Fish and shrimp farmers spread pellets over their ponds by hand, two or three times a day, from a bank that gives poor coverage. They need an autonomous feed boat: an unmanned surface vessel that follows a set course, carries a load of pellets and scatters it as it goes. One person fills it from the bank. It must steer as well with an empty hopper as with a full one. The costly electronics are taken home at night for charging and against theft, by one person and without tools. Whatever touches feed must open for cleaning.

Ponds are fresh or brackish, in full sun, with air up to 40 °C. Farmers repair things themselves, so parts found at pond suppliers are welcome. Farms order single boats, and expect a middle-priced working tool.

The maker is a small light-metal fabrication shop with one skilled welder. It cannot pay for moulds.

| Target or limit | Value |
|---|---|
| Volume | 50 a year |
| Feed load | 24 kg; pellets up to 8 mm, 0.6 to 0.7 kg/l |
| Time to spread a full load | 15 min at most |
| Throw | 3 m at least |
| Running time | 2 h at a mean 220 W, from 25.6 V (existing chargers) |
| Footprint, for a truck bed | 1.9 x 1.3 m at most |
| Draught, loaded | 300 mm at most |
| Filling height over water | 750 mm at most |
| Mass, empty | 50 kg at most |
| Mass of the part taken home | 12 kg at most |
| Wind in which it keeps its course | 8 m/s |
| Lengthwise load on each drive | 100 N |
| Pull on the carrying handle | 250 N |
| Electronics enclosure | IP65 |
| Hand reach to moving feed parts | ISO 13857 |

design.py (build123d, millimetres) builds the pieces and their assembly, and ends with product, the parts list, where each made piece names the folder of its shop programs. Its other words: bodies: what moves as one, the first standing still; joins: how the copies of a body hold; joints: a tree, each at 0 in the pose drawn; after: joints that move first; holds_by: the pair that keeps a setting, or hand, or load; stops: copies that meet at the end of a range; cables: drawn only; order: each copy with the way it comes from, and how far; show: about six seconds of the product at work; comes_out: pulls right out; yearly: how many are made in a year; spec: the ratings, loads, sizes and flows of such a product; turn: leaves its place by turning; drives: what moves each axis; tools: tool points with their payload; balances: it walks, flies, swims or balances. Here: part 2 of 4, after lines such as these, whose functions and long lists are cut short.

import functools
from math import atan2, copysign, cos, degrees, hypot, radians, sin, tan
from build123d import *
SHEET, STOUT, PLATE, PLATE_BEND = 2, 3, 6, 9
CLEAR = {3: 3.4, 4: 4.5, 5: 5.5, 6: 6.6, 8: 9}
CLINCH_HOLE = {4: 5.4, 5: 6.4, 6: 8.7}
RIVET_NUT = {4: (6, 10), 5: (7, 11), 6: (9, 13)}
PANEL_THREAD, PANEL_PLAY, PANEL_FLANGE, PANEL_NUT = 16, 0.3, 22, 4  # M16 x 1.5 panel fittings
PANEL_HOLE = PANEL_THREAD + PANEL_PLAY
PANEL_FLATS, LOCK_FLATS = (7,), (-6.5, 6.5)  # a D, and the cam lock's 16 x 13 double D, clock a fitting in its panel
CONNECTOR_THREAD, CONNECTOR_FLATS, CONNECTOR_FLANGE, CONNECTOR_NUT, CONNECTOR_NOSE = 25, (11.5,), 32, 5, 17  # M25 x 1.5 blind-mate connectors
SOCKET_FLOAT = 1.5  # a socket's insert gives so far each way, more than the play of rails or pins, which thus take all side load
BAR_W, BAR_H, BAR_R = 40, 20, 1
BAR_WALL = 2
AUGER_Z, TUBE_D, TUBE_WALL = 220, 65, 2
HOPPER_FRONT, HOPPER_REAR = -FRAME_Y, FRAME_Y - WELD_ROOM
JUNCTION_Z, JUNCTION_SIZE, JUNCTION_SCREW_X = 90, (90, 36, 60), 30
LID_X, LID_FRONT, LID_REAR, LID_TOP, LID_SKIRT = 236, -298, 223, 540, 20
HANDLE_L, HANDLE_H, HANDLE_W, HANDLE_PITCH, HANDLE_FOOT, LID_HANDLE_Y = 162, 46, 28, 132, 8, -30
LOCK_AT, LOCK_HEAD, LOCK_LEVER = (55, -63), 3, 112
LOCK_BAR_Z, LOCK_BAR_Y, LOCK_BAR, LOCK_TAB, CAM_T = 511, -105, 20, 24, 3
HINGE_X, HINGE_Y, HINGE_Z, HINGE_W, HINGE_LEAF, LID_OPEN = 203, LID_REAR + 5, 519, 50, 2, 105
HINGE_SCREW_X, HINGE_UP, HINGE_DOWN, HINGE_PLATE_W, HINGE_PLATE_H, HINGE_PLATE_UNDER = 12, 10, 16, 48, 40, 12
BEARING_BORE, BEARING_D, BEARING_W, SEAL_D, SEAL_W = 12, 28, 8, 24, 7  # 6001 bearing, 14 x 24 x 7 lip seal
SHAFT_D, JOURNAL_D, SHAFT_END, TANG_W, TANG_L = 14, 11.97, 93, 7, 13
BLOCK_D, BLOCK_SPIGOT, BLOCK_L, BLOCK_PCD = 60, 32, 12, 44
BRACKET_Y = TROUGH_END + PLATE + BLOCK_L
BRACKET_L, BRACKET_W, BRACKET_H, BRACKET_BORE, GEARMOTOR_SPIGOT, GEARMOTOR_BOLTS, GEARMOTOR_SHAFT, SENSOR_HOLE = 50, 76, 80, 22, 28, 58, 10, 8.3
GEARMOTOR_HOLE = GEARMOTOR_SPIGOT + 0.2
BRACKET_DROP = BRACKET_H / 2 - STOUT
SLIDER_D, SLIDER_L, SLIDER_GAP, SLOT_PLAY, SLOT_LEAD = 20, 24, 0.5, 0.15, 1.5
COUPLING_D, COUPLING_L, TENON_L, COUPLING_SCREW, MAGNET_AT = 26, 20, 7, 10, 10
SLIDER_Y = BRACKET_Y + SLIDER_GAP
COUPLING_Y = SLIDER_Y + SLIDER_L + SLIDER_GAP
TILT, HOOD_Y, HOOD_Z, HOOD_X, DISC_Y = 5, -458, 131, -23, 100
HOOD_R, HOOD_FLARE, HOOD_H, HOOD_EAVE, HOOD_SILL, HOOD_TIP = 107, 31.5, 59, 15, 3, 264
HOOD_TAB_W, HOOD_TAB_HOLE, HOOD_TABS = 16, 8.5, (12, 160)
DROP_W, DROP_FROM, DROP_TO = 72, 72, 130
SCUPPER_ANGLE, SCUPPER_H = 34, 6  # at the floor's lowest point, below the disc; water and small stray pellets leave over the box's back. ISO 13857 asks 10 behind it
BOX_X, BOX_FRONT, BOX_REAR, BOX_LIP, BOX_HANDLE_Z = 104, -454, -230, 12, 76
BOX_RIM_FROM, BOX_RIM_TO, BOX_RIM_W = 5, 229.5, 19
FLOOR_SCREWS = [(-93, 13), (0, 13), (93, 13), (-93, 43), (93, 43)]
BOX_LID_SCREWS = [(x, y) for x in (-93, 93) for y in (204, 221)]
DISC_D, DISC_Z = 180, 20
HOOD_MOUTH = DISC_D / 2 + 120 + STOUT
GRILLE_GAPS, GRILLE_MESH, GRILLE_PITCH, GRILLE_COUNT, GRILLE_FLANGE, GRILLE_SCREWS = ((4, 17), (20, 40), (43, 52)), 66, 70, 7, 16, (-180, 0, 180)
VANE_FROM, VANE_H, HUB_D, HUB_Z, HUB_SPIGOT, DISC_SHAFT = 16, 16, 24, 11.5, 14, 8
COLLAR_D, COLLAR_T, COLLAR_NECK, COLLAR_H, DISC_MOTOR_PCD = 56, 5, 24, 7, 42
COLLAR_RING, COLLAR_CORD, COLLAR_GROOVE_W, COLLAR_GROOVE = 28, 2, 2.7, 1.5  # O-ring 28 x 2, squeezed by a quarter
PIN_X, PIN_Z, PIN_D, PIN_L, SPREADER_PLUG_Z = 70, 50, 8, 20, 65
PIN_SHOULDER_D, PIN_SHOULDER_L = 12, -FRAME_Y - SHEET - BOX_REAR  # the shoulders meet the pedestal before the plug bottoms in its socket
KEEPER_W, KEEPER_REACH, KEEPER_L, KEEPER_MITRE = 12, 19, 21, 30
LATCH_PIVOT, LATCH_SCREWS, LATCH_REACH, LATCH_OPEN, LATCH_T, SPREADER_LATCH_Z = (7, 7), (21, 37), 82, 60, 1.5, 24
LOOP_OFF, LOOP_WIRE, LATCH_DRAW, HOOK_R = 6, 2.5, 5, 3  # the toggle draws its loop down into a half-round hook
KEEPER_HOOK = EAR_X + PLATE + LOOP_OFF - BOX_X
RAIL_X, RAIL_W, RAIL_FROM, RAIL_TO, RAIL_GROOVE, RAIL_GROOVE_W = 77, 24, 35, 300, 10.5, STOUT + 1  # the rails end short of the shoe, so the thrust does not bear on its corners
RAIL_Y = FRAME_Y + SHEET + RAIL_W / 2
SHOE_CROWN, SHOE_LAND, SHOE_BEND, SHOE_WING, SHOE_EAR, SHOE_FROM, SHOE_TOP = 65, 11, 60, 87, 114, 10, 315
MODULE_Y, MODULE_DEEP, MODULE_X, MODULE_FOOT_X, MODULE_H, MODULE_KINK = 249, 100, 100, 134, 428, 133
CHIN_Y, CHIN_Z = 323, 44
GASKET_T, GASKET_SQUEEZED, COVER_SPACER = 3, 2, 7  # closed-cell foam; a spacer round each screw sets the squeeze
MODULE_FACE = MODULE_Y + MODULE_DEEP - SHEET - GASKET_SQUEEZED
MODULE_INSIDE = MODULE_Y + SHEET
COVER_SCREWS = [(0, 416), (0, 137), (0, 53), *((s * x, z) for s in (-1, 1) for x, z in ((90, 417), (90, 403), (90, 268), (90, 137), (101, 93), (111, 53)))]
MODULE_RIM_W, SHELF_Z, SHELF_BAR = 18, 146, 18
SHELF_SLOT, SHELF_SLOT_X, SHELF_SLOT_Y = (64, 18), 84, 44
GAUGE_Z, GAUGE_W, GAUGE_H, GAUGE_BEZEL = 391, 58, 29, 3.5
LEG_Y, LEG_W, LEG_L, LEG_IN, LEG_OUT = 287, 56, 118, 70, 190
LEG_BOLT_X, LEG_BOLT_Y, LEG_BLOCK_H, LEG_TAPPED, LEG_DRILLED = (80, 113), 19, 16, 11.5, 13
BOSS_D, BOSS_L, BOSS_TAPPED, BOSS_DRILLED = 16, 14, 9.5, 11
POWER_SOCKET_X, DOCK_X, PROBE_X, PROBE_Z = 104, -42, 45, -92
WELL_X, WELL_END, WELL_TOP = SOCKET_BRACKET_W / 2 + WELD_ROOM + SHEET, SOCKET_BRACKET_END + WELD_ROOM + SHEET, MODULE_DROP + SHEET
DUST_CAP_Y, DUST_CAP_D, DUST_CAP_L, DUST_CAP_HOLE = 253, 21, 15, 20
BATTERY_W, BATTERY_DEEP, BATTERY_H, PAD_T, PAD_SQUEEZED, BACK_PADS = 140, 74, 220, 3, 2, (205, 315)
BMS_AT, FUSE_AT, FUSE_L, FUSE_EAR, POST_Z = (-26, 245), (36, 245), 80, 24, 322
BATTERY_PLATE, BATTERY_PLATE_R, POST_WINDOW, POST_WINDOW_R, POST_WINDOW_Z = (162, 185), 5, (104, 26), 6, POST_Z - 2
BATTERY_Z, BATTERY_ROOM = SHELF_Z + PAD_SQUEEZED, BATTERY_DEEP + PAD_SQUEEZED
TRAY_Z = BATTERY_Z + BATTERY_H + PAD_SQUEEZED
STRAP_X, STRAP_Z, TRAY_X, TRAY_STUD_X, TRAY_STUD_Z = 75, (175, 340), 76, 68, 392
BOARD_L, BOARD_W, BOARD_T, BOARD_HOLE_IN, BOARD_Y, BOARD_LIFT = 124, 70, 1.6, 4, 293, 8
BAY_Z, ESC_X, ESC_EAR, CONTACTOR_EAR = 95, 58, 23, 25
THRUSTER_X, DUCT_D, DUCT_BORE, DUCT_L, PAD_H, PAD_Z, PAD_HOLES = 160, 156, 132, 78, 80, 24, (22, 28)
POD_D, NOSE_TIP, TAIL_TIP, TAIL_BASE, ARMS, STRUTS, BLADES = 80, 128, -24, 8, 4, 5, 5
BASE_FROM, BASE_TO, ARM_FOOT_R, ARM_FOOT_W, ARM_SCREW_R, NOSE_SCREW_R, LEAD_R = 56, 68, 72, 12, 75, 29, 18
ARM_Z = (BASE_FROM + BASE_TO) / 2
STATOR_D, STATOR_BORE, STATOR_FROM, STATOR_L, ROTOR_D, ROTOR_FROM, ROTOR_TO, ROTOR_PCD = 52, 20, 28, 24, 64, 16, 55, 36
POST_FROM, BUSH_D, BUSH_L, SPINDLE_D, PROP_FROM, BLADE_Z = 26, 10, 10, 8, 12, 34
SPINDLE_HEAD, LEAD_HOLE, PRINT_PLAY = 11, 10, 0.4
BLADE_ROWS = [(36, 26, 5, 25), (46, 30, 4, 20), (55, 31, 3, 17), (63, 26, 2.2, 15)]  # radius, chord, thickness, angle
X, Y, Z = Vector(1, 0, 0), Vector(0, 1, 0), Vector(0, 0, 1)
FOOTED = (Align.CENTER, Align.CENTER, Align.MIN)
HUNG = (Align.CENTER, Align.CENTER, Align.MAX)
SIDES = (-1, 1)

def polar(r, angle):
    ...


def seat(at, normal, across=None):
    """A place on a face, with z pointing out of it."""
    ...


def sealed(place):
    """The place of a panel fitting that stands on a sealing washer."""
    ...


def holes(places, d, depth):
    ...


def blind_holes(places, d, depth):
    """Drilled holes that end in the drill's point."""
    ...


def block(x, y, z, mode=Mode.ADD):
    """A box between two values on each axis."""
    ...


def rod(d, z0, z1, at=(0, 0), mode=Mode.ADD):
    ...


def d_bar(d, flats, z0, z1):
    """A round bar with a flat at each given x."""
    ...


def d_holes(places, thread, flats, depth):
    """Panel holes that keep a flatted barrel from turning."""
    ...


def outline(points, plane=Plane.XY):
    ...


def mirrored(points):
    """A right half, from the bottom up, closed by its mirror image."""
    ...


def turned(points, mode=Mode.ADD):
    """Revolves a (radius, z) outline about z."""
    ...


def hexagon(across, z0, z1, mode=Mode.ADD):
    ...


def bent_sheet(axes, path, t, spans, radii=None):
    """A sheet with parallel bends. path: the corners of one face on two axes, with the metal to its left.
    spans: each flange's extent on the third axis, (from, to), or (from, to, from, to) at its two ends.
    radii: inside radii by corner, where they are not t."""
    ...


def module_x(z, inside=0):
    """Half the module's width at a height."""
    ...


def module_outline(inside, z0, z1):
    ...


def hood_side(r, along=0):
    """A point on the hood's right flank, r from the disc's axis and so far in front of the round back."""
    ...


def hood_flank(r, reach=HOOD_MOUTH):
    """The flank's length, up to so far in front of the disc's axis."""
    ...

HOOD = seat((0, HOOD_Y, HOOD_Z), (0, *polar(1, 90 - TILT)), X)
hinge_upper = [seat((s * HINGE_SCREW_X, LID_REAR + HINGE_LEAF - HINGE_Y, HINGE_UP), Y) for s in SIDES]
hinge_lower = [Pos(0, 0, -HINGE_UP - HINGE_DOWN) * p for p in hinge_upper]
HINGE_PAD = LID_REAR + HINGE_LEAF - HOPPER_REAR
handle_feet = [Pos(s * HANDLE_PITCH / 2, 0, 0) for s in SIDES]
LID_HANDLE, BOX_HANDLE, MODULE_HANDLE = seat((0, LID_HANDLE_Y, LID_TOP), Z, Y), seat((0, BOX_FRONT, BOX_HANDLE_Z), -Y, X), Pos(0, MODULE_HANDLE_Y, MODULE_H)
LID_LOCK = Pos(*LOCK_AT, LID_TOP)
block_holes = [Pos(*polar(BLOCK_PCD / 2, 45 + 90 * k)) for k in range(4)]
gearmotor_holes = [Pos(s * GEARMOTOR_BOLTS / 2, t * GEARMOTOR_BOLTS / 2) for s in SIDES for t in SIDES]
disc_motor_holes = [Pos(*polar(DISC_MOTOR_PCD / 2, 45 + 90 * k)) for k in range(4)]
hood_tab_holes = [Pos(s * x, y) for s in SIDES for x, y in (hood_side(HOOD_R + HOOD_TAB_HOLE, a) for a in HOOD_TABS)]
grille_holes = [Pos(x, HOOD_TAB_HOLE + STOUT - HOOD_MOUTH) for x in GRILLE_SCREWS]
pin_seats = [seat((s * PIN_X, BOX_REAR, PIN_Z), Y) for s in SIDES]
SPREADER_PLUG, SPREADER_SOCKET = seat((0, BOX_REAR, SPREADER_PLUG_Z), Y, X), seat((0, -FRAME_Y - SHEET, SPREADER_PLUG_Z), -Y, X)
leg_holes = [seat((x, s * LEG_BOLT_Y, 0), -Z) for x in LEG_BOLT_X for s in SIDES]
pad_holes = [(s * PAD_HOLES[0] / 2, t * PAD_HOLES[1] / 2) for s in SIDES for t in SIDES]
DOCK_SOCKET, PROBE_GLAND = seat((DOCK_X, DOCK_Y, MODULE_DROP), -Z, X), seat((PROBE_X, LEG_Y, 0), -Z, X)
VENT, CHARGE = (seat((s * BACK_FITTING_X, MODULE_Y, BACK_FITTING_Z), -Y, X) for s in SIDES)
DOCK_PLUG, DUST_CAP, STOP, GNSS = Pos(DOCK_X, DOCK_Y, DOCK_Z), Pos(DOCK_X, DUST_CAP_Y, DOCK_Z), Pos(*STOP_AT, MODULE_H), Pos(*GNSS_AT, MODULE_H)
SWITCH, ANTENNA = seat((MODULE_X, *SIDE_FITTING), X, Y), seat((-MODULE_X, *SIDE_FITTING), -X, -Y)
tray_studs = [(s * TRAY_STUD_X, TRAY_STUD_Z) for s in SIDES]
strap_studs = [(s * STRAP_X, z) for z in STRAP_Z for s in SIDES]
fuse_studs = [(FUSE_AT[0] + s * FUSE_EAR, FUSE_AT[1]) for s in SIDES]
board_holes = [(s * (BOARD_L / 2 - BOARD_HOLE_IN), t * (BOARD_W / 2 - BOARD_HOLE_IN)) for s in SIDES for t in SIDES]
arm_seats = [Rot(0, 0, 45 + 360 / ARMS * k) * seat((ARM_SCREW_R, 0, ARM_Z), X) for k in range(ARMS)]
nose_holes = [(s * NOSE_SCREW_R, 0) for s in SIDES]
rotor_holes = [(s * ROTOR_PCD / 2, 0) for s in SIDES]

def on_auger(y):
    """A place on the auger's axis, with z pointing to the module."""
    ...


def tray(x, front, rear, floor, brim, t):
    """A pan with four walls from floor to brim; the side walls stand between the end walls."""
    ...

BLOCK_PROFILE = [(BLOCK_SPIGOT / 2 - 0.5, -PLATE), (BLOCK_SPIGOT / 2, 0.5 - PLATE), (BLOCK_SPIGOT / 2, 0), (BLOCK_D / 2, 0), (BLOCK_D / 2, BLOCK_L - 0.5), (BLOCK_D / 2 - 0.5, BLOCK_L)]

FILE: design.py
BLOCK_BEARING_BORE = [(BEARING_D / 2 + 0.5, BLOCK_L), (BEARING_D / 2, BLOCK_L - 0.5), (BEARING_D / 2, BLOCK_L - BEARING_W), (10.5, BLOCK_L - BEARING_W)]
BLOCK_SEAL_BORE = [(10.5, SEAL_W - PLATE), (SEAL_D / 2, SEAL_W - PLATE), (SEAL_D / 2, 1 - PLATE), (SEAL_D / 2 + 0.4, -PLATE)]


def make_bearing_block():
    with BuildPart() as part:
        turned(BLOCK_PROFILE + BLOCK_BEARING_BORE + BLOCK_SEAL_BORE)
        holes(block_holes, CLEAR[4], 2 * BLOCK_L)
    return part.part


def make_motor_bracket():
    """A length of box tube: one wall keeps the rear bearing in its block, the other carries the gearmotor, and the floor holds the turn sensor."""
    rear = BRACKET_Y + BRACKET_L
    with BuildPart() as part:
        with BuildSketch(Plane.YZ):
            with Locations((BRACKET_Y + BRACKET_L / 2, AUGER_Z)):
                RectangleRounded(BRACKET_L, BRACKET_H, BAR_R)
                Rectangle(BRACKET_L - 2 * STOUT, BRACKET_H - 2 * STOUT, mode=Mode.SUBTRACT)
        extrude(amount=BRACKET_W / 2, both=True)
        holes([on_auger(BRACKET_Y)], BRACKET_BORE, 2 * STOUT)
        holes([on_auger(BRACKET_Y) * p for p in block_holes], CLEAR[4], 2 * STOUT)
        holes([on_auger(rear)], GEARMOTOR_HOLE, 2 * STOUT)
        holes([on_auger(rear) * p for p in block_holes], CLEAR[8], 2 * STOUT)
        holes([on_auger(rear) * p for p in gearmotor_holes], RIVET_NUT[4][0], 2 * STOUT)
        holes([(0, COUPLING_Y + MAGNET_AT, AUGER_Z - BRACKET_DROP)], SENSOR_HOLE, 2 * STOUT)
    return part.part


SLOT_W, SLOT_DEEP = TANG_W + SLOT_PLAY, (SHAFT_END + SLIDER_GAP - SLIDER_Y, TENON_L)
SLIDER_PROFILE = [(SLIDER_D / 2 - 0.5, 0), (SLIDER_D / 2, 0.5), (SLIDER_D / 2, SLIDER_L - 0.5), (SLIDER_D / 2 - 0.5, SLIDER_L)]


def make_coupling_slider():
    """The bracket's bore keeps it near the axis while the auger is out, and the slots' chamfers centre it."""
    with BuildPart() as part:
        turned([(0, 0), *SLIDER_PROFILE, (0, SLIDER_L)])
        for end, deep in zip((Plane.XZ, Plane((0, 0, SLIDER_L), x_dir=-Y, z_dir=X)), SLOT_DEEP):
            slot = mirrored([(SLOT_W / 2 + SLOT_LEAD, 0), (SLOT_W / 2, SLOT_LEAD), (SLOT_W / 2, deep)])
            extrude(outline(slot, end), SLIDER_D, both=True, mode=Mode.SUBTRACT)
    return part.part


COUPLING_PROFILE = [(COUPLING_D / 2 - 0.5, -TENON_L), (COUPLING_D / 2, 0.5 - TENON_L), (COUPLING_D / 2, COUPLING_L - 0.5), (COUPLING_D / 2 - 0.5, COUPLING_L)]
COUPLING_SCREW_SEAT, MAGNET_SEAT, MAGNET_POCKET = seat((COUPLING_D / 2, 0, COUPLING_SCREW), X), seat((0, COUPLING_D / 2, MAGNET_AT), Y), (6.1, 3.4)


def make_coupling():
    """The hub on the gearmotor's shaft. It is screwed fast on the bench, and passes through the bracket's pilot hole."""
    with BuildPart() as part:
        turned([(GEARMOTOR_SHAFT / 2, -TENON_L), *COUPLING_PROFILE, (GEARMOTOR_SHAFT / 2, COUPLING_L)])
        for s in SIDES:
            block((-COUPLING_D, COUPLING_D), (s * TANG_W / 2, s * COUPLING_D), (-TENON_L, 0), Mode.SUBTRACT)
        holes([COUPLING_SCREW_SEAT], 5, COUPLING_D / 2)
        blind_holes([MAGNET_SEAT], *MAGNET_POCKET)
    return part.part


# ---------------------------------------------------------------- Spreader

BOX_BRIM = Plane(HOOD * Pos(0, 0, -2 * SHEET - PLATE))


def make_spreader_box():
    with BuildPart() as part:
        tray(BOX_X, BOX_FRONT, BOX_REAR, BAR_H, HOOD_Z, SHEET)
        split(bisect_by=BOX_BRIM, keep=Keep.BOTTOM)
        holes([BOX_HANDLE * p for p in handle_feet], CLINCH_HOLE[6], 2 * SHEET)
        d_holes([SPREADER_PLUG], CONNECTOR_THREAD, CONNECTOR_FLATS, 2 * SHEET)
        holes(pin_seats, 6, 2 * SHEET)
    return part.part


def make_box_rim():
    length = BOX_RIM_TO - BOX_RIM_FROM
    with BuildPart() as part:
        with BuildSketch():
            with Locations((0, BOX_RIM_FROM + length / 2)):
                RectangleRounded(2 * BOX_X, length, 1)
                RectangleRounded(2 * (BOX_X - BOX_RIM_W), length - 2 * BOX_RIM_W, 8, mode=Mode.SUBTRACT)
        extrude(amount=PLATE)
        holes(FLOOR_SCREWS + BOX_LID_SCREWS, 4, 2 * PLATE)
    return part.part


def disc_motor_seat(x, y):
    holes([(x, y)], 25.2, 3 * SHEET)
    holes([Pos(x, y) * p for p in disc_motor_holes], CLEAR[4], 3 * SHEET)


def make_box_lid():
    with BuildPart() as part:
        add(bent_sheet("YZ", [(BOX_RIM_TO, 0), (0, 0), (0, -BOX_LIP)], SHEET, [(-BOX_X - 1, BOX_X + 1)] * 2))
        holes(FLOOR_SCREWS + BOX_LID_SCREWS, CLEAR[4], 2 * SHEET)
        disc_motor_seat(HOOD_X, DISC_Y)
    return part.part


def hood_plan(r):
    """Two flanks and a round back about the disc's axis, cut off at the mouth."""
    (x0, y0), (x1, y1) = hood_side(r), hood_side(r, hood_flank(r))
    return Face(Wire([Edge.make_three_point_arc((x0, y0), (0, r), (-x0, y0)), *Wire.make_polygon([(-x0, y0), (-x1, y1), (x1, y1), (x0, y0)], close=False).edges()]))


def make_hood_floor():
    with BuildPart() as part:
        extrude(hood_plan(HOOD_R + HOOD_SILL), SHEET, dir=-Z)
        holes([(x - HOOD_X, y - DISC_Y) for x, y in FLOOR_SCREWS], CLEAR[4], 2 * SHEET)
        disc_motor_seat(0, 0)
    return part.part


def make_hood_wall():
    """A strip rolled round the disc, with four tabs for the top and a scupper at the back."""
    x, y = hood_side(HOOD_R, hood_flank(HOOD_R) - SHEET)
    neck = HOOD_H - 3 * SHEET
    with BuildPart() as part:
        add(bent_sheet("XY", [(x, y), (0, HOOD_R / sin(radians(HOOD_FLARE))), (-x, y)], SHEET, [(0, HOOD_H)] * 2, {1: HOOD_R - SHEET}))
        notch = Solid.make_box(4 * SHEET, HOOD_TAB_W + 2 * SHEET, HOOD_H, Plane((-2 * SHEET, -HOOD_TAB_W / 2 - SHEET, neck)))
        tab = bent_sheet("XZ", [(0, neck - 1), (0, HOOD_H - SHEET), (HOOD_EAVE, HOOD_H - SHEET)], SHEET, [(-HOOD_TAB_W / 2, HOOD_TAB_W / 2)] * 2)
        with Locations(*(Pos(s * hood_side(HOOD_R, a)[0], hood_side(HOOD_R, a)[1]) * Rot(0, 0, 90 - s * (90 - HOOD_FLARE)) for s in SIDES for a in HOOD_TABS)):
            add(notch, mode=Mode.SUBTRACT)
            add(tab)
        holes([Pos(0, 0, HOOD_H) * p for p in hood_tab_holes], CLEAR[4], 2 * SHEET)
        extrude(outline([(0, 0), *(polar(2 * HOOD_R, 90 + s * SCUPPER_ANGLE / 2) for s in SIDES)]), SCUPPER_H, dir=Z, mode=Mode.SUBTRACT)
    return part.part


def make_hood_grille():
    """Stands across the mouth, between the flanks. Its upper edge is bent back, and takes the top's front screws."""
    inside, back = HOOD_R - SHEET, HOOD_MOUTH - STOUT
    ends = [hood_side(inside, hood_flank(inside, y))[0] - 0.1 for y in (back, back - GRILLE_FLANGE)]
    path = [(-back, 0), (-back, HOOD_H - STOUT), (GRILLE_FLANGE - back, HOOD_H - STOUT)]
    with BuildPart() as part:
        add(bent_sheet("YZ", path, STOUT, [(-x, x) for x in ends]))
        for gap in GRILLE_GAPS:
            with GridLocations(GRILLE_PITCH, 0, GRILLE_COUNT, 1):
                block((-GRILLE_MESH / 2, GRILLE_MESH / 2), (-HOOD_MOUTH - 1, 1 - back), gap, Mode.SUBTRACT)
        holes([Pos(0, 0, HOOD_H) * p for p in grille_holes], CLINCH_HOLE[4], 2 * STOUT)
    return part.part


def make_hood_top():
    with BuildPart() as part:
        extrude(hood_plan(HOOD_R + HOOD_EAVE), SHEET, dir=Z)
        block((-HOOD_TIP, HOOD_TIP), (-3 * HOOD_R, 3 * HOOD_R), (0, SHEET), Mode.INTERSECT)
        fillet(part.edges().filter_by(Axis.Z).group_by(Axis.Y)[0], 3)
        with BuildSketch():
            with Locations((-HOOD_X, (DROP_FROM + DROP_TO) / 2 - DISC_Y)):
                RectangleRounded(DROP_W, DROP_TO - DROP_FROM, 2)
        extrude(amount=SHEET, mode=Mode.SUBTRACT)
        holes(hood_tab_holes + grille_holes, CLEAR[4], 2 * SHEET)
    return part.part


MOTOR_COLLAR_PROFILE = [(COLLAR_D / 2, 0), (COLLAR_D / 2, COLLAR_T - 0.5), (COLLAR_D / 2 - 0.5, COLLAR_T), (COLLAR_NECK / 2, COLLAR_T), (COLLAR_NECK / 2, COLLAR_H)]
MOTOR_COLLAR_BORE = 9
COLLAR_GROOVE_R = [(COLLAR_RING + COLLAR_CORD + s * COLLAR_GROOVE_W) / 2 for s in SIDES]


def make_motor_collar():
    with BuildPart() as part:
        turned([(MOTOR_COLLAR_BORE / 2, 0), *MOTOR_COLLAR_PROFILE, (MOTOR_COLLAR_BORE / 2, COLLAR_H)])
        turned([*((r, 0) for r in COLLAR_GROOVE_R), *((r, COLLAR_GROOVE) for r in COLLAR_GROOVE_R[::-1])], Mode.SUBTRACT)
        holes(disc_motor_holes, CLEAR[4], 2 * COLLAR_H)
    return part.part


HUB_L = DISC_Z - HUB_Z
HUB_PROFILE = [(HUB_D / 2, 0), (HUB_D / 2, HUB_L), (HUB_SPIGOT / 2 - 0.1, HUB_L), (HUB_SPIGOT / 2 - 0.1, HUB_L + 4.5), (HUB_SPIGOT / 2 - 0.6, HUB_L + 5)]


def make_disc_hub():
    with BuildPart() as part:
        turned([(DISC_SHAFT / 2, 0), *HUB_PROFILE, (DISC_SHAFT / 2, HUB_L + 5)])
        holes([seat((0, -HUB_D / 2, HUB_L / 2), -Y)], 4, HUB_D / 2)
    return part.part


def make_disc():
    with BuildPart() as part:
        Cylinder(DISC_D / 2, SHEET, align=FOOTED)
        Hole(HUB_SPIGOT / 2)
    return part.part


def make_vane():
    tip = DISC_D / 2 - 4
    with BuildPart() as part:
        extrude(outline([(VANE_FROM, 0), (tip, 0), (tip, VANE_H), (VANE_FROM + 20, VANE_H), (VANE_FROM, 5)]), SHEET, dir=Z)
    return part.part


PIN_PROFILE = [(2.95, -5), (2.95, 0), (PIN_SHOULDER_D / 2, 0), (PIN_SHOULDER_D / 2, PIN_SHOULDER_L), (PIN_D / 2, PIN_SHOULDER_L), (PIN_D / 2, PIN_L - 4), (PIN_D / 2 - 1.5, PIN_L)]


def make_guide_pin():
    with BuildPart() as part:
        turned([(0, -5), *PIN_PROFILE, (0, PIN_L)])
    return part.part


def make_latch_keeper():
    """A hook: the latch's loop lies in the groove across its top."""
    with BuildPart() as part:
        extrude(outline([(0, 0), (0, -KEEPER_L), (KEEPER_REACH, KEEPER_REACH * tan(radians(KEEPER_MITRE)) - KEEPER_L), (KEEPER_REACH, 0)], Plane.XZ), KEEPER_W / 2, both=True)
        holes([seat((KEEPER_HOOK, 0, 0), Y)], 2 * HOOK_R, KEEPER_W)
    return part.part


# ---------------------------------------------------------------- Drive module

def make_module_shell():
    """Top, back, floor and chin in one sheet."""
    path = [(MODULE_FACE, MODULE_H), (MODULE_Y, MODULE_H), (MODULE_Y, MODULE_KINK), (MODULE_Y, 0), (CHIN_Y, 0), (MODULE_FACE, CHIN_Z)]
    top, kink, foot, floor, chin = (module_x(z, SHEET) - 0.1 for z in (MODULE_H, MODULE_KINK, 0, 2 * SHEET, CHIN_Z + 1))
    with BuildPart() as part:
        add(bent_sheet("YZ", path, SHEET, [(-top, top), (-top, top, -kink, kink), (-kink, kink, -foot, foot), (-floor, floor), (-floor, floor, -chin, chin)]))
        with BuildSketch():
            with Locations(*((s * (LEG_IN + MODULE_FOOT_X) / 2, LEG_Y) for s in SIDES)):
                Rectangle(MODULE_FOOT_X - LEG_IN + 0.2, LEG_W + 0.2)
        extrude(amount=SHEET, mode=Mode.SUBTRACT)
        with BuildSketch(Plane.XZ.offset(-MODULE_Y)):
            with Locations((DOCK_X, 0)):
                RectangleRounded(2 * WELL_X + 0.2, 2 * WELL_TOP + 0.2, 2 * SHEET + 0.1)
        extrude(amount=MODULE_Y - WELL_END - 0.1, mode=Mode.SUBTRACT)
        holes([PROBE_GLAND, VENT, CHARGE], PANEL_HOLE, 2 * SHEET)
        d_holes([STOP, GNSS], PANEL_THREAD, PANEL_FLATS, 2 * SHEET)
        holes([MODULE_HANDLE * p for p in handle_feet], BOSS_D + 0.2, 2 * SHEET)
    return part.part


def make_dock_well():
    """Let into the module's floor and back, it goes down over the carrier's bracket.
    Its roof holds the dock socket level with the deck; its two corners are welded shut."""
    inset, side = 2 * SHEET, (MODULE_Y, WELL_END - SHEET - 0.2)
    with BuildPart() as part:
        with Locations((DOCK_X, 0)):
            add(bent_sheet("XZ", mirrored([(WELL_X, 0), (WELL_X, WELL_TOP)]), SHEET, [side, (MODULE_Y, WELL_END - inset), side]))
            add(bent_sheet("YZ", [(WELL_END, 0), (WELL_END, WELL_TOP), (MODULE_Y, WELL_TOP)], SHEET, [(0.3 - WELL_X, WELL_X - 0.3), (inset - WELL_X, WELL_X - inset)]))
        d_holes([DOCK_SOCKET], CONNECTOR_THREAD, CONNECTOR_FLATS, 2 * SHEET)
    return part.part


def make_handle_boss():
    """Let into the module's top; the handle's screw ends in it."""
    with BuildPart() as part:
        rod(BOSS_D, -BOSS_L, 0)
        holes([Pos()], 6, BOSS_TAPPED)
        blind_holes([Pos()], 5, BOSS_DRILLED)
    return part.part

LEG_BLOCK_OUT = [(module_x(z, SHEET) - 0.1, z) for z in (0, LEG_BLOCK_H)]


def make_leg_block():
    """Let into the module's floor and welded to its side, which takes the thrust's moment.
    The leg's screws end in it, so no water follows them; the thruster's socket screws through it."""
    with BuildPart() as part:
        extrude(outline([(LEG_IN, 0), *LEG_BLOCK_OUT, (LEG_IN, LEG_BLOCK_H)], Plane.XZ), LEG_W / 2, both=True)
        holes([(POWER_SOCKET_X, 0)], PANEL_THREAD, 2 * LEG_BLOCK_H)
        holes(leg_holes, 6, LEG_TAPPED)
        blind_holes(leg_holes, 5, LEG_DRILLED)
    return part.part


def make_right_side():
    path = [(module_x(z), z) for z in (0.6, CHIN_Z, MODULE_KINK, MODULE_H)]
    with BuildPart() as part:
        add(bent_sheet("XZ", path, SHEET, [(MODULE_Y, CHIN_Y, MODULE_Y, MODULE_FACE), (MODULE_Y, MODULE_FACE), (MODULE_Y, MODULE_FACE)]))
        holes([SWITCH], PANEL_HOLE, 2 * SHEET)
    return part.part


def make_left_side():
    with BuildPart() as part:
        add(mirror(make_right_side(), Plane.YZ, mode=Mode.PRIVATE))
    return part.part


def module_windows():
    """The battery's and the drive bay's opening, on either side of the bar that carries the shelf."""
    for z0, z1 in ((SHELF_Z, MODULE_H - MODULE_RIM_W), (CHIN_Z + MODULE_RIM_W - 1, SHELF_Z - SHELF_BAR)):
        window = outline(module_outline(MODULE_RIM_W, z0, z1))
        extrude(window.fillet_2d(3, window.vertices()), PLATE, dir=Z, mode=Mode.SUBTRACT)


def make_module_rim():
    with BuildPart() as part:
        extrude(outline(module_outline(SHEET + 0.1, CHIN_Z + 1, MODULE_H - SHEET - 0.1)), PLATE, dir=Z)
        module_windows()
        holes(COVER_SCREWS, 4, 2 * PLATE)
    return part.part


def make_shelf():
    x, front = MODULE_X - SHEET - 0.1, MODULE_FACE - PLATE - MODULE_INSIDE - 0.1
    with BuildPart() as part:
        with BuildSketch():
            Rectangle(2 * x, front, align=(Align.CENTER, Align.MIN))
            with Locations((0, front)):
                RectangleRounded(BATTERY_W - 10, 2 * (front - BATTERY_ROOM), 4, mode=Mode.SUBTRACT)
            with Locations(*((s * SHELF_SLOT_X, SHELF_SLOT_Y) for s in SIDES)):
                SlotOverall(*SHELF_SLOT, rotation=90, mode=Mode.SUBTRACT)
        extrude(amount=SHEET)
    return part.part


def make_cover_gasket():
    with BuildPart() as part:
        extrude(outline(module_outline(1, CHIN_Z + 1, MODULE_H - 1)), GASKET_T, dir=Z)
        module_windows()
        holes(COVER_SCREWS, COVER_SPACER + 0.2, 2 * GASKET_T)
    return part.part


def make_cover():
    with BuildPart() as part:
        with BuildSketch() as sketch:
            Polygon(*module_outline(0, CHIN_Z, MODULE_H), align=None)
            fillet(sketch.vertices(), 2)
            with Locations((0, GAUGE_Z)):
                RectangleRounded(GAUGE_W + 0.4, GAUGE_H + 0.4, 1, mode=Mode.SUBTRACT)
        extrude(amount=SHEET)
        holes(COVER_SCREWS, CLEAR[4], 2 * SHEET)
    return part.part


def make_dock_shoe():
    """A hat section whose wings run in the dock rails; its two ears land on the rails, and each has a hook for a latch."""
    crown, wing = MODULE_Y - STOUT, RAIL_Y - STOUT / 2
    half = [(SHOE_CROWN, crown), (SHOE_CROWN + (crown - wing) / tan(radians(SHOE_BEND)), wing), (SHOE_EAR, wing)]
    with BuildPart() as part:
        add(bent_sheet("XY", [*((-x, y) for x, y in half[::-1]), *half], STOUT, [(SHOE_FROM, SHOE_TOP)] * 5))
        with BuildSketch(Plane.XZ.offset(-wing)):
            for s in SIDES:
                Polygon(*[(s * x, z) for x, z in ((SHOE_WING - 5, SHOE_FROM), (SHOE_EAR, SHOE_FROM), (SHOE_EAR, RAIL_TO), (SHOE_WING, RAIL_TO), (SHOE_WING, SHOE_FROM + 15))][::s], align=None)
                with Locations((s * (RAIL_X + RAIL_W + LOOP_OFF), SHOE_TOP)):
                    Circle(HOOK_R)
        extrude(amount=-STOUT, mode=Mode.SUBTRACT)
        with BuildSketch(Plane.XZ.offset(-MODULE_Y)):
            with Locations((0, (SHOE_FROM + SHOE_TOP) / 2)):
                RectangleRounded(2 * (SHOE_CROWN - SHOE_LAND), SHOE_TOP - SHOE_FROM - 50, 15)
        extrude(amount=STOUT, mode=Mode.SUBTRACT)
    return part.part


def make_battery_pad():
    with BuildPart() as part:
        with BuildSketch():
            RectangleRounded(BATTERY_W - 10, BATTERY_DEEP - 12, 5)
        extrude(amount=PAD_T)
    return part.part


def make_battery_plate():
    """Presses the battery into its pads and carries protection board and fuses. The posts reach through its window, so it is an insulator."""
    with BuildPart() as part:
        with BuildSketch():
            with Locations((0, sum(STRAP_Z) / 2)):
                RectangleRounded(*BATTERY_PLATE, BATTERY_PLATE_R)
            with Locations((0, POST_WINDOW_Z)):
                RectangleRounded(*POST_WINDOW, POST_WINDOW_R, mode=Mode.SUBTRACT)
        extrude(amount=STOUT)
        holes(strap_studs, CLEAR[4], 2 * STOUT)
        holes([(-x, z) for x, z in fuse_studs], 4, 2 * STOUT)
    return part.part


def make_board_tray():
    path = [(MODULE_INSIDE, TRAY_STUD_Z + 9), (MODULE_INSIDE, TRAY_Z), (BOARD_Y + BOARD_W / 2 + 4, TRAY_Z)]
    with BuildPart() as part:
        add(bent_sheet("YZ", path, SHEET, [(-TRAY_X, TRAY_X)] * 2))
        holes([seat((x, MODULE_INSIDE, z), Y) for x, z in tray_studs], CLEAR[4], 2 * SHEET)
        holes([(x, BOARD_Y + y, TRAY_Z) for x, y in board_holes], 4.2, 2 * SHEET)
    return part.part


def make_main_board():
    with BuildPart() as part:
        Box(BOARD_L, BOARD_W, BOARD_T, align=FOOTED)
        holes(board_holes, 3.2, 2 * BOARD_T)
    return part.part


def make_leg():
    x = MODULE_FOOT_X - PLATE
    with BuildPart() as part:
        add(bent_sheet("XZ", [(LEG_IN, -PLATE), (x, -PLATE), (x, -LEG_L), (LEG_OUT, -LEG_L)], PLATE, [(-LEG_W / 2, LEG_W / 2)] * 3, {1: PLATE_BEND, 2: PLATE_BEND}))
        fillet(part.edges().filter_by(Axis.Z).group_by(Axis.X)[-1], 18)
        fillet(part.edges().filter_by(Axis.Z).group_by(Axis.X)[0], 6)
        holes([(POWER_SOCKET_X, 0)], PANEL_FLANGE + 1, 2 * PLATE)
        holes(leg_holes, CLEAR[6], 2 * PLATE)
        holes([(THRUSTER_X + x, y, -LEG_L) for x, y in pad_holes], CLEAR[5], 2 * PLATE)
    return part.part


# ---------------------------------------------------------------- Thruster

def ogive(r, base, tip, mode=Mode.ADD):
    """A pointed fairing on a round base."""
    arc = Edge.make_tangent_arc((r, 0, base), (0, 0, tip - base), (0, 0, tip))
    revolve(Face(Wire([arc, *Wire.make_polygon([(0, 0, tip), (0, 0, base), (r, 0, base)], close=False).edges()])), Axis.Z, mode=mode)


def make_duct():
    """The nozzle with its mounting pad, and the tail cone on five struts."""
    bore, lip = DUCT_BORE / 2, DUCT_D / 2
    with BuildPart() as part:
        with BuildSketch(Plane.XZ):
            with BuildLine():
                Polyline((bore + 3.5, 0), (bore, 0), (bore, 54))
                Spline((bore, 54), (bore + 2, 70), (lip - 4, DUCT_L), (lip, ARM_Z + 6), tangents=((0, 1), (0, -1)))
                TangentArc((lip, ARM_Z + 6), (bore + 3.5, 0), tangent=(0, -1))
            make_face()
        revolve(axis=Axis.Z)
        with BuildSketch(Plane.XZ.offset(-PAD_H)):
            with Locations((0, PAD_Z)):
                RectangleRounded(PAD_HOLES[0] + 16, PAD_HOLES[1] + 16, 8)
        extrude(amount=PAD_H - bore - 1)
        rod(POD_D - 2, 0, TAIL_BASE)
        with BuildSketch(Plane.XZ):
            with BuildLine():
                ThreePointArc((POD_D / 2 - 1, 0), (24, -16), (0, TAIL_TIP))
                Polyline((0, TAIL_TIP), (0, 0), (POD_D / 2 - 1, 0))
            make_face()
        revolve(axis=Axis.Z)
        turned([(0, TAIL_BASE), (TAIL_BASE - TAIL_TIP - 5, TAIL_BASE), (0, TAIL_TIP + 5)], Mode.SUBTRACT)
        for k in range(STRUTS):
            with BuildSketch(Plane.YZ.rotated((0, 0, 360 / STRUTS * k - 90)).offset(POD_D / 2 - 3)):
                with Locations((0, TAIL_BASE / 2)):
                    SlotOverall(TAIL_BASE - 0.4, 5, rotation=90)
            extrude(amount=bore - POD_D / 2 + 4.5)
        holes([seat((x, PAD_H, PAD_Z + z), Y) for x, z in pad_holes], 6, 10)
        for k in range(ARMS):
            with Locations(Rot(0, 0, 45 + 360 / ARMS * k)):
                block((bore - 6, ARM_FOOT_R + 0.2), (-ARM_FOOT_W / 2 - 0.2, ARM_FOOT_W / 2 + 0.2), (BASE_FROM - 0.3, DUCT_L), Mode.SUBTRACT)
        holes(arm_seats, 3.8, 8)
        with Locations(*arm_seats):
            Cylinder(3.7, 6, align=FOOTED, mode=Mode.SUBTRACT)
    return part.part


def make_motor_base():
    """Four arms, the web, and the post that carries stator and bushes."""
    with BuildPart() as part:
        rod(POD_D, BASE_FROM, BASE_TO)
        rod(POD_D - 8, BASE_FROM, BASE_TO - 5, mode=Mode.SUBTRACT)
        rod(POD_D - 6.6, BASE_TO, BASE_TO + 2)
        rod(POD_D - 11, BASE_TO, BASE_TO + 2, mode=Mode.SUBTRACT)
        rod(STATOR_BORE - PRINT_PLAY, POST_FROM, BASE_TO)
        rod(STATOR_BORE + 4, STATOR_FROM + STATOR_L, BASE_TO)
        for k in range(ARMS):
            with BuildSketch(Plane.YZ.rotated((0, 0, 45 + 360 / ARMS * k)).offset(POD_D / 2 - 2)):
                with Locations((0, ARM_Z)):
                    Ellipse(3.2, (BASE_TO - BASE_FROM) / 2 - 0.2)
            extrude(amount=(DUCT_BORE - POD_D) / 2)
            with Locations(Rot(0, 0, 45 + 360 / ARMS * k)):
                block((ARM_FOOT_R - 12, ARM_FOOT_R), (-ARM_FOOT_W / 2, ARM_FOOT_W / 2), (BASE_FROM, BASE_TO))
        for at in nose_holes:
            rod(10, BASE_FROM, BASE_TO, at)
            rod(2.8, BASE_FROM, BASE_TO, at, Mode.SUBTRACT)
        holes(arm_seats, 2.8, 14)
        rod(BUSH_D + PRINT_PLAY, POST_FROM, BASE_TO, mode=Mode.SUBTRACT)
        rod(9, BASE_FROM, BASE_TO, polar(LEAD_R, 45), Mode.SUBTRACT)
    return part.part


LEAD_Z = BASE_TO + 22
LEAD_SEAT = seat((*polar(POD_D / 2 - 0.5, 45), LEAD_Z), (1, 1, 0))


def make_nose_cone():
    shoulder, boss = BASE_TO + 8, BASE_TO + 8
    with BuildPart() as part:
        rod(POD_D, BASE_TO, shoulder)
        ogive(POD_D / 2, shoulder, NOSE_TIP)
        rod(POD_D - 6, BASE_TO, shoulder, mode=Mode.SUBTRACT)
        ogive(POD_D / 2 - 3, shoulder, NOSE_TIP - 4, Mode.SUBTRACT)
        for x, y in nose_holes:
            rod(10, BASE_TO, boss, (x, y))
            block((x, x + (8.5 if x > 0 else -8.5)), (-3, 3), (BASE_TO + 2.4, boss))
            rod(3.8, BASE_TO, boss, (x, y), Mode.SUBTRACT)
            rod(7.4, boss, NOSE_TIP, (x, y), Mode.SUBTRACT)
        holes([LEAD_SEAT], LEAD_HOLE, 14)
    return part.part


def make_left_propeller():
    with BuildPart() as part:
        sections = [Plane((r, 0, BLADE_Z), x_dir=(0, *polar(1, -angle)), z_dir=X) * Face(Wire([Edge.make_ellipse(chord / 2, thick / 2)])) for r, chord, thick, angle in BLADE_ROWS]
        blade = loft(sections, mode=Mode.PRIVATE)
        rod(POD_D, PROP_FROM, ROTOR_TO)
        with PolarLocations(0, BLADES, start_angle=90):
            add(blade)
        rod(ROTOR_D + PRINT_PLAY, ROTOR_FROM, ROTOR_TO, mode=Mode.SUBTRACT)
        rod(SPINDLE_HEAD + 1, PROP_FROM, ROTOR_FROM, mode=Mode.SUBTRACT)
        holes([(*at, PROP_FROM) for at in rotor_holes], CLEAR[4], 8)
    return part.part


def make_right_propeller():
    with BuildPart() as part:
        add(mirror(make_left_propeller(), Plane.YZ, mode=Mode.PRIVATE))
    return part.part


SPINDLE_START, SPINDLE_SEAT, SPINDLE_END, SET_COLLAR_Z = ROTOR_FROM - 2, POST_FROM - 1.2, BASE_TO + 11, BASE_TO + 1.2
SPINDLE_PROFILE = [(SPINDLE_HEAD / 2 - 0.3, SPINDLE_START), (SPINDLE_HEAD / 2, SPINDLE_START + 0.3), (SPINDLE_HEAD / 2, ROTOR_FROM),
                   (4.01, ROTOR_FROM), (4.01, SPINDLE_SEAT - 0.5), (3.975, SPINDLE_SEAT), (3.975, SPINDLE_END - 0.5), (3.5, SPINDLE_END)]


def make_thruster_shaft():
    """Its head takes the rotor's pull when the boat goes astern."""
    with BuildPart() as part:
        turned([(0, SPINDLE_START), *SPINDLE_PROFILE, (0, SPINDLE_END)])
    return part.part


# ---------------------------------------------------------------- Standard parts

def shank(d, length):
    turned([(0, -length), (0.38 * d, -length), (d / 2, 0.12 * d - length), (d / 2, 0), (0, 0)])


def make_button_screw(d, length):
    head, high, key = {3: (5.7, 1.65, 2), 4: (7.6, 2.2, 2.5), 5: (9.5, 2.75, 3), 6: (10.5, 3.3, 4)}[d]
    with BuildPart() as part:
        shank(d, length)
        turned([(0, 0), (head / 2, 0), (head / 2, 0.15 * high), (0.45 * head, 0.4 * high), (0.35 * head, 0.75 * high), (0.24 * head, high), (0, high)])
        hexagon(key, 0.4 * high, high, Mode.SUBTRACT)
    return part.part


def make_sealing_screw():
    """M4 x 10; a groove under its head squeezes an O-ring from 1 to 0.8."""
    with BuildPart() as part:
        shank(4, 10)
        turned([(0, 0), (2, 0), (2, 0.8), (3.3, 0.8), (3.3, 0), (4, 0), (4, 1.3), (3.2, 2.2), (1.9, 2.7), (0, 2.7)])
        hexagon(2.5, 1.2, 2.7, Mode.SUBTRACT)
    return part.part


def make_o_ring(bore, cord):
    with BuildPart() as part:
        Torus((bore + cord) / 2, cord / 2)
    return part.part


def make_cap_screw(d, length):
    head, key = {3: (5.5, 2.5), 4: (7, 3), 6: (10, 5), 8: (13, 6)}[d]
    with BuildPart() as part:
        shank(d, length)
        turned([(0, 0), (head / 2, 0), (head / 2, 0.9 * d), (0.45 * head, d), (0, d)])
        hexagon(key, 0.45 * d, d, Mode.SUBTRACT)
    return part.part


def make_set_screw(d, length):
    with BuildPart() as part:
        shank(d, length)
        hexagon(d / 2, -0.39 * length, 0, Mode.SUBTRACT)
    return part.part


def make_tapping_screw(length):
    with BuildPart() as part:
        turned([(0, -length), (0.35, -length), (1.75, 2.8 - length), (1.75, 0), (3.3, 0), (3.3, 1.7), (2.25, 2.9), (0, 2.9)])
        for x, y in ((1.8, 0.4), (0.4, 1.8)):
            block((-x, x), (-y, y), (1.4, 2.9), Mode.SUBTRACT)
    return part.part


def make_nut(d, across, high, collar=0):
    with BuildPart() as part:
        hexagon(across, 0, high)
        if collar:
            turned([(0, high), (0.47 * across, high), (0.4 * across, collar), (0, collar)])
        Hole(d / 2)
    return part.part


def make_sleeve(bore, d, z0, z1):
    """A washer, insert, rivet nut, standoff or bearing ring."""
    with BuildPart() as part:
        rod(d, z0, z1)
        Hole(bore / 2)
    return part.part


def make_clinch_nut(d):
    body, high = {4: (7.9, 2), 5: (8.7, 2), 6: (11, 4)}[d]
    with BuildPart() as part:
        rod(body, 0, high)
        rod(CLINCH_HOLE[d], -0.9, 0)
        Hole(d / 2)
    return part.part


def make_grommet(length, width, wall):
    """For a hole or slot in a wall that lies under z = 0."""
    with BuildPart() as part:
        for grow, z0, z1, mode in ((0, -wall, 0, Mode.ADD), (3, 0, 1.5, Mode.ADD), (3, -wall - 1.5, -wall, Mode.ADD), (-4, -wall - 1.5, 1.5, Mode.SUBTRACT)):
            with BuildSketch(Plane.XY.offset(z0)):
                SlotOverall(length + grow, width + grow, rotation=90) if length > width else Circle((width + grow) / 2)
            extrude(amount=z1 - z0, mode=mode)
    return part.part


def make_stud(d, length):
    with BuildPart() as part:
        turned([(0, 0), (d / 2, 0), (d / 2, length - 0.12 * d), (0.38 * d, length), (0, length)])
    return part.part


def make_magnet():
    with BuildPart() as part:
        Cylinder(3, 3, align=FOOTED)
    return part.part


# ---------------------------------------------------------------- Bought units

def make_handle():
    half, top = HANDLE_L / 2, HANDLE_L / 2 - 7
    with BuildPart() as part:
        with BuildSketch(Plane.XZ) as side:
            Polygon(*mirrored([(half, 0), (half - 1, HANDLE_FOOT + 6), (top, HANDLE_H)]), align=None)
            fillet(side.vertices().group_by(Axis.Y)[-1], 9)
            Polygon(*mirrored([(half - 25, 0), (half - 27, HANDLE_H - 10)]), align=None, mode=Mode.SUBTRACT)
            fillet([v for v in side.vertices() if abs(v.Y - HANDLE_H + 10) < 0.01 and abs(v.X) < half - 20], 6)
        extrude(amount=HANDLE_W / 2, both=True)
        extrude(outline(mirrored([(HANDLE_W / 2, 0), (HANDLE_W / 2 - 2.5, HANDLE_H)]), Plane.YZ), half, both=True, mode=Mode.INTERSECT)
        with BuildSketch(Plane.XY.offset(HANDLE_FOOT)):
            with Locations(*((s * (HANDLE_PITCH / 2 + 10), 0) for s in SIDES)):
                SlotCenterToCenter(20, 13)
        extrude(amount=HANDLE_H, mode=Mode.SUBTRACT)
        holes(handle_feet, CLEAR[6], 2 * HANDLE_FOOT)
    return part.part


def make_tube_plug():
    with BuildPart() as part:
        with BuildSketch():
            RectangleRounded(BAR_W, BAR_H, 8)
        extrude(amount=3)
        Box(BAR_W - 2 * BAR_WALL, BAR_H - 2 * BAR_WALL, 12, align=HUNG)
        block((-15, 15), (-5.5, 5.5), (-12, 0), Mode.SUBTRACT)
        Hole(3.5)
    return part.part


def knuckle(d, x0, x1, at=(0, 0), mode=Mode.ADD):
    with Locations(seat((x0, *at), X)):
        Cylinder(d / 2, x1 - x0, align=FOOTED, mode=mode)


def make_hinge_base():
    """The hinge's fixed leaf, with its pin along x and two lugs that stop the lid."""
    half, face, opened = HINGE_W / 2, LID_REAR + HINGE_LEAF - HINGE_Y, Plane.YZ.rotated((-LID_OPEN, 0, 0))
    with BuildPart() as part:
        block((-half, half), (HOPPER_REAR - HINGE_Y, face), (-HINGE_DOWN - 8, -7))
        knuckle(4, -half, half)
        for x in (-half, half - 7):
            knuckle(8, x, x + 7)
            block((x, x + 7), (face - 2.5, 0), (-8, -2))
            extrude(outline([(face, 0), (face, 8), (3, 6), (3, 0)], opened.offset(x)), 7, dir=X)
        holes(hinge_lower, CLEAR[4], 2 * HINGE_PAD)
    return part.part


def make_hinge_leaf():
    half, back = HINGE_W / 2, LID_REAR - HINGE_Y
    with BuildPart() as part:
        block((-half, half), (back, back + HINGE_LEAF), (5.5, HINGE_UP + 6.5))
        block((7.1 - half, half - 7.1), (back, back + HINGE_LEAF), (1, 6))
        knuckle(8, 7.1 - half, half - 7.1)
        knuckle(4.04, -half, half, mode=Mode.SUBTRACT)
        holes(hinge_upper, CLEAR[4], 2 * HINGE_LEAF)
    return part.part


CAM_Z = LOCK_BAR_Z - sealed(LID_LOCK).position.Z - 0.1


def make_lock_housing():
    with BuildPart() as part:
        rod(26, 0, LOCK_HEAD)
        panel_barrel(15, LOCK_FLATS)
        for at in ((-8.5, 7), (7, -8.5)):
            rod(3, LOCK_HEAD, LOCK_HEAD + 3, at)
        Hole(4.03)
    return part.part


def make_lock_lever():
    low = LOCK_HEAD + 0.1
    with BuildPart() as part:
        with BuildSketch(Plane.XY.offset(low)):
            with Locations((0, LOCK_LEVER / 2 - 7)):
                SlotOverall(LOCK_LEVER, 14, rotation=90)
        extrude(amount=3)
        rod(13, low, low + 9)
        rod(9, low, low + 9, (0, 66))
        rod(8, CAM_Z, low)
        rod(12, CAM_Z, -15.1)
        block((-3, 3), (-3, 3), (CAM_Z - CAM_T, CAM_Z))
        rod(4, CAM_Z - CAM_T, CAM_Z + 8, mode=Mode.SUBTRACT)
    return part.part


def make_lock_cam():
    """Its leading edge is a ramp, which draws the lid down on the gasket."""
    with BuildPart() as part:
        with BuildSketch():
            with Locations((14, 0)):
                SlotOverall(44, 16)
            Rectangle(6.06, 6.06, mode=Mode.SUBTRACT)
        extrude(amount=-CAM_T)
        extrude(outline([(-8, 0), (-8, -2.2), (0, 0)], Plane.YZ.offset(12)), 24, dir=X, mode=Mode.SUBTRACT)
    return part.part


def make_latch_base():
    with BuildPart() as part:
        block((-8, 8), (-3, 50), (0, LATCH_T))
        block((-8, 8), (3, 11 + LATCH_DRAW), (0, LATCH_PIVOT[1]))
        for d, mode in ((8, Mode.ADD), (3.06, Mode.SUBTRACT)):
            with BuildSketch(Plane.YZ):
                with Locations((LATCH_PIVOT[0] + LATCH_DRAW / 2, LATCH_PIVOT[1])):
                    SlotCenterToCenter(LATCH_DRAW, d)
            extrude(amount=8, both=True, mode=mode)
        block((LATCH_T - 8, 8 - LATCH_T), (0, 20), (LATCH_T, 12), Mode.SUBTRACT)
        block((-8, 8), (47, 50), (0, 11.5))
        holes([(0, y) for y in LATCH_SCREWS], CLEAR[4], 2 * LATCH_T)
    return part.part


def make_latch_lever():
    """The lever with its draw loop; its tail swings down between the base's ears, and meets the base when it is open."""
    tail = LATCH_PIVOT[0] - (LATCH_PIVOT[1] - LATCH_T + 4.5 * cos(radians(LATCH_OPEN))) / sin(radians(LATCH_OPEN))
    with BuildPart() as part:
        with BuildLine(Plane.XY.offset(LOOP_OFF)) as loop:
            FilletPolyline((-9.4, 48), (-9.4, LATCH_REACH + LOOP_WIRE / 2), (9.4, LATCH_REACH + LOOP_WIRE / 2), (9.4, 48), radius=3.2)
        with BuildSketch(Plane((-9.4, 48, LOOP_OFF), z_dir=Y)):
            Circle(LOOP_WIRE / 2)
        sweep(path=loop.wire())
        block((-11, 11), (9.5, 60), (11.5, 13))
        block((-6.3, 6.3), (tail, 9.5), (11.5, 13))
        for s in SIDES:
            block((s * 8.1, s * 11), (3, 56), (3, 13))
        knuckle(3, -11, 11, LATCH_PIVOT)
        holes([(0, y, 12) for y in LATCH_SCREWS], 8.5, 2)
    return part.part


def panel_barrel(length, flats=(), thread=PANEL_THREAD):
    add(d_bar(thread, flats, -length, 0))


def make_lit_button():
    with BuildPart() as part:
        panel_barrel(22)
        turned([(0, 0), (10, 0), (10, 2), (8.5, 4), (6.5, 4), (6.5, 6), (0, 6)])
    return part.part


def make_stop_switch():
    with BuildPart() as part:
        panel_barrel(19, PANEL_FLATS)
        with BuildSketch():
            RectangleRounded(86, PANEL_FLANGE, 6)
        extrude(amount=10)
        fillet(part.edges().group_by(Axis.Z)[-1], 3)
    return part.part


def make_gnss_antenna():
    with BuildPart() as part:
        panel_barrel(12, PANEL_FLATS)
        rod(28, 0, 11)
        fillet(part.edges().group_by(Axis.Z)[-1], 4)
    return part.part


def make_whip_antenna():
    """A bulkhead with a knuckle; the whip is folded down along the module's side."""
    with BuildPart() as part:
        panel_barrel(10)
        rod(19, 0, 3)
        rod(10, 3, 20)
        with Locations(seat((0, 7, 15), -Y)):
            Cone(5, 3.5, 92, align=FOOTED)
    return part.part


def make_blind_plug():
    """The key inside its nose points to the barrel's flat."""
    nose = CONNECTOR_NOSE / 2
    with BuildPart() as part:
        panel_barrel(14, CONNECTOR_FLATS, CONNECTOR_THREAD)
        turned([(0, 0), (CONNECTOR_FLANGE / 2, 0), (CONNECTOR_FLANGE / 2, 3), (nose, 3), (nose, 16), (nose - 1, 18), (0, 18)])
    return part.part


def make_blind_socket(mouth):
    """Its mouth stands so far off the panel. The keyed insert floats inside, follows the plug's nose and seals on it"""
    bore = CONNECTOR_NOSE / 2 + SOCKET_FLOAT
    with BuildPart() as part:
        panel_barrel(22, CONNECTOR_FLATS, CONNECTOR_THREAD)
        rod(CONNECTOR_FLANGE, 0, mouth)
        turned([(0, mouth), (bore + 1.5, mouth), (bore, mouth - 1.5), (bore, mouth - 15), (0, mouth - 15)], Mode.SUBTRACT)
    return part.part


def make_dust_cap():
    """Goes over the dock plug's nose when the module is off. Its rim stands on z = 0, and its lanyard starts there."""
    with BuildPart() as part:
        turned([(0, 3), (DUST_CAP_D / 2 + 3, 3), (DUST_CAP_D / 2 + 3, 0), (DUST_CAP_D / 2, 0), (DUST_CAP_D / 2, 1 - DUST_CAP_L), (DUST_CAP_D / 2 - 1, -DUST_CAP_L), (0, -DUST_CAP_L)])
        rod(CONNECTOR_NOSE - 0.4, -DUST_CAP_L, 0, mode=Mode.SUBTRACT)
    return part.part


def make_power_socket():
    with BuildPart() as part:
        panel_barrel(18)
        rod(PANEL_FLANGE, 0, 6)
        rod(20, 6, 16)
        rod(14, 6, 16, mode=Mode.SUBTRACT)
    return part.part


def make_power_plug():
    with BuildPart() as part:
        turned([(0, 6), (6.9, 6), (6.9, 16), (10, 16), (10, 8), (12.5, 8), (12.5, 24), (10, 26), (10, 42), (11, 43), (11, 54), (7, 62), (0, 62)])
    return part.part


def make_gland():
    with BuildPart() as part:
        panel_barrel(8)
        hexagon(19, 0, 3.5)
        turned([(0, 3.5), (7.6, 3.5), (7.6, 5.5), (10.6, 5.5), (10.6, 19), (7.6, 25), (0, 25)])
        Hole(2.2)
    return part.part


def make_vent():
    with BuildPart() as part:
        panel_barrel(8)
        hexagon(19, 0, 4)
        rod(17, 4, 8)
        rod(8, -8, 4, mode=Mode.SUBTRACT)
    return part.part


def make_charge_socket():
    with BuildPart() as part:
        panel_barrel(16)
        rod(PANEL_FLANGE, 0, 3)
        rod(19, 3, 12)
    return part.part


def make_probe():
    with BuildPart() as part:
        turned([(0, -36), (3, -34), (3, -16), (5, -14), (5, -3), (3, 0), (0, 0)])
    return part.part


def make_gauge():
    with BuildPart() as part:
        with BuildSketch():
            RectangleRounded(GAUGE_W + 2 * GAUGE_BEZEL, GAUGE_H + 2 * GAUGE_BEZEL, 5)
        extrude(amount=3)
        block((-21, 14), (-8, 8), (2, 3), Mode.SUBTRACT)
        for s in SIDES:
            rod(7, 3, 4.5, (24, 7 * s))
        with BuildSketch():
            RectangleRounded(GAUGE_W, GAUGE_H, 1)
        extrude(amount=-12)
    return part.part


def make_junction_box():
    width, deep, high = JUNCTION_SIZE
    with BuildPart() as part:
        with BuildSketch():
            RectangleRounded(width, high, 6)
        extrude(amount=deep)
        holes([(s * JUNCTION_SCREW_X, 0) for s in SIDES], 4, 10)
    return part.part


def make_gearmotor():
    with BuildPart() as part:
        with BuildSketch():
            RectangleRounded(GEARMOTOR_BOLTS + 12, GEARMOTOR_BOLTS + 12, 6)
        extrude(amount=4)
        rod(GEARMOTOR_SPIGOT, -STOUT, 0)
        turned([(0, 4), (30, 4), (30, 34), (26, 36), (26, 76), (22, 80), (0, 80)])
        rod(GEARMOTOR_SHAFT + 0.04, -STOUT, 20, mode=Mode.SUBTRACT)
        holes(gearmotor_holes, CLEAR[4], 8)
    return part.part


def make_gearmotor_shaft():
    tip = COUPLING_Y - BRACKET_Y - BRACKET_L
    with BuildPart() as part:
        rod(GEARMOTOR_SHAFT - 0.02, tip, 20)
        block((4, 6), (-6, 6), (tip, -STOUT - 2), Mode.SUBTRACT)
    return part.part


def make_turn_sensor():
    with BuildPart() as part:
        rod(8, -12, BRACKET_DROP - COUPLING_D / 2 - 2)
        hexagon(13, -STOUT - 4, -STOUT)
    return part.part


def make_lip_seal():
    with BuildPart() as part:
        turned([(SEAL_D / 2 + 0.1, 0), (SEAL_D / 2 + 0.1, SEAL_W), (8, SEAL_W), (SHAFT_D / 2 - 0.2, 2), (7.6, 0.5), (9, 2), (9, 5.5), (10.5, 5.5), (10.5, 0)])
    return part.part


def make_disc_motor():
    with BuildPart() as part:
        turned([(0, 2 * SHEET - 0.5), (12.5, 2 * SHEET - 0.5), (12.5, 0), (31.5, 0), (31.5, -76), (28, -80), (0, -80)])
        rod(DISC_SHAFT + 0.04, -60, 2 * SHEET, mode=Mode.SUBTRACT)
        holes(disc_motor_holes, 4, 10)
    return part.part


def make_disc_motor_shaft():
    with BuildPart() as part:
        rod(DISC_SHAFT - 0.02, -60, 2 * SHEET + DISC_Z + 5)
        block((-5, 5), (-5, 0.5 - DISC_SHAFT / 2), (2 * SHEET + HUB_Z, 2 * SHEET + DISC_Z + 5), Mode.SUBTRACT)
    return part.part


def make_v_ring():
    with BuildPart() as part:
        turned([(3.9, 1.6), (6, 0), (6.5, 0.3), (4.8, 2), (6.2, 2), (5.8, HUB_Z - COLLAR_H), (3.9, HUB_Z - COLLAR_H)])
    return part.part


def make_battery():
    """Eight cells in a stack, with two posts on its front; z = 0 is its foot and y = 0 its back."""
    with BuildPart() as part:
        block((-BATTERY_W / 2, BATTERY_W / 2), (0, BATTERY_DEEP), (0, BATTERY_H))
        for k in range(1, 8):
            block((8 - BATTERY_W / 2, BATTERY_W / 2 - 8), (BATTERY_DEEP - 1, BATTERY_DEEP), (k * BATTERY_H / 8 - 0.6, k * BATTERY_H / 8 + 0.6), Mode.SUBTRACT)
        with Locations(*(seat((x, BATTERY_DEEP - 1, POST_Z - BATTERY_Z), Y) for x, _ in (BMS_AT, FUSE_AT))):
            Cylinder(6, 12, align=FOOTED)
    return part.part

def make_protection_board():
    with BuildPart() as part:
        Box(62, 100, 2, align=FOOTED)
        block((-31, 31), (-32, 32), (2, 11))
        for s in SIDES:
            block((-22, 22), (s * 38, s * 50), (2, 11))
    return part.part


def make_fuse_block():
    with BuildPart() as part:
        with BuildSketch():
            RectangleRounded(36, FUSE_L, 5)
        extrude(amount=15)
        block((-FUSE_EAR - 5, FUSE_EAR + 5), (-6, 6), (0, SHEET))
        holes([(s * FUSE_EAR, 0) for s in SIDES], CLEAR[4], 2 * SHEET)
    return part.part


def make_strap_spacer():
    with BuildPart() as part:
        hexagon(7, 0, BATTERY_ROOM)
        holes([(0, 0, 0), (0, 0, BATTERY_ROOM)], 4, 12)
    return part.part


def make_speed_controller():
    with BuildPart() as part:
        block((-17, 17), (-28, 28), (0, 14))
        block((-ESC_EAR - 5, ESC_EAR + 5), (-6, 6), (0, SHEET))
        with GridLocations(6, 0, 6, 1):
            block((-1, 1), (-28, 28), (14, 19))
        holes([(s * ESC_EAR, 0) for s in SIDES], CLEAR[4], 2 * SHEET)
    return part.part
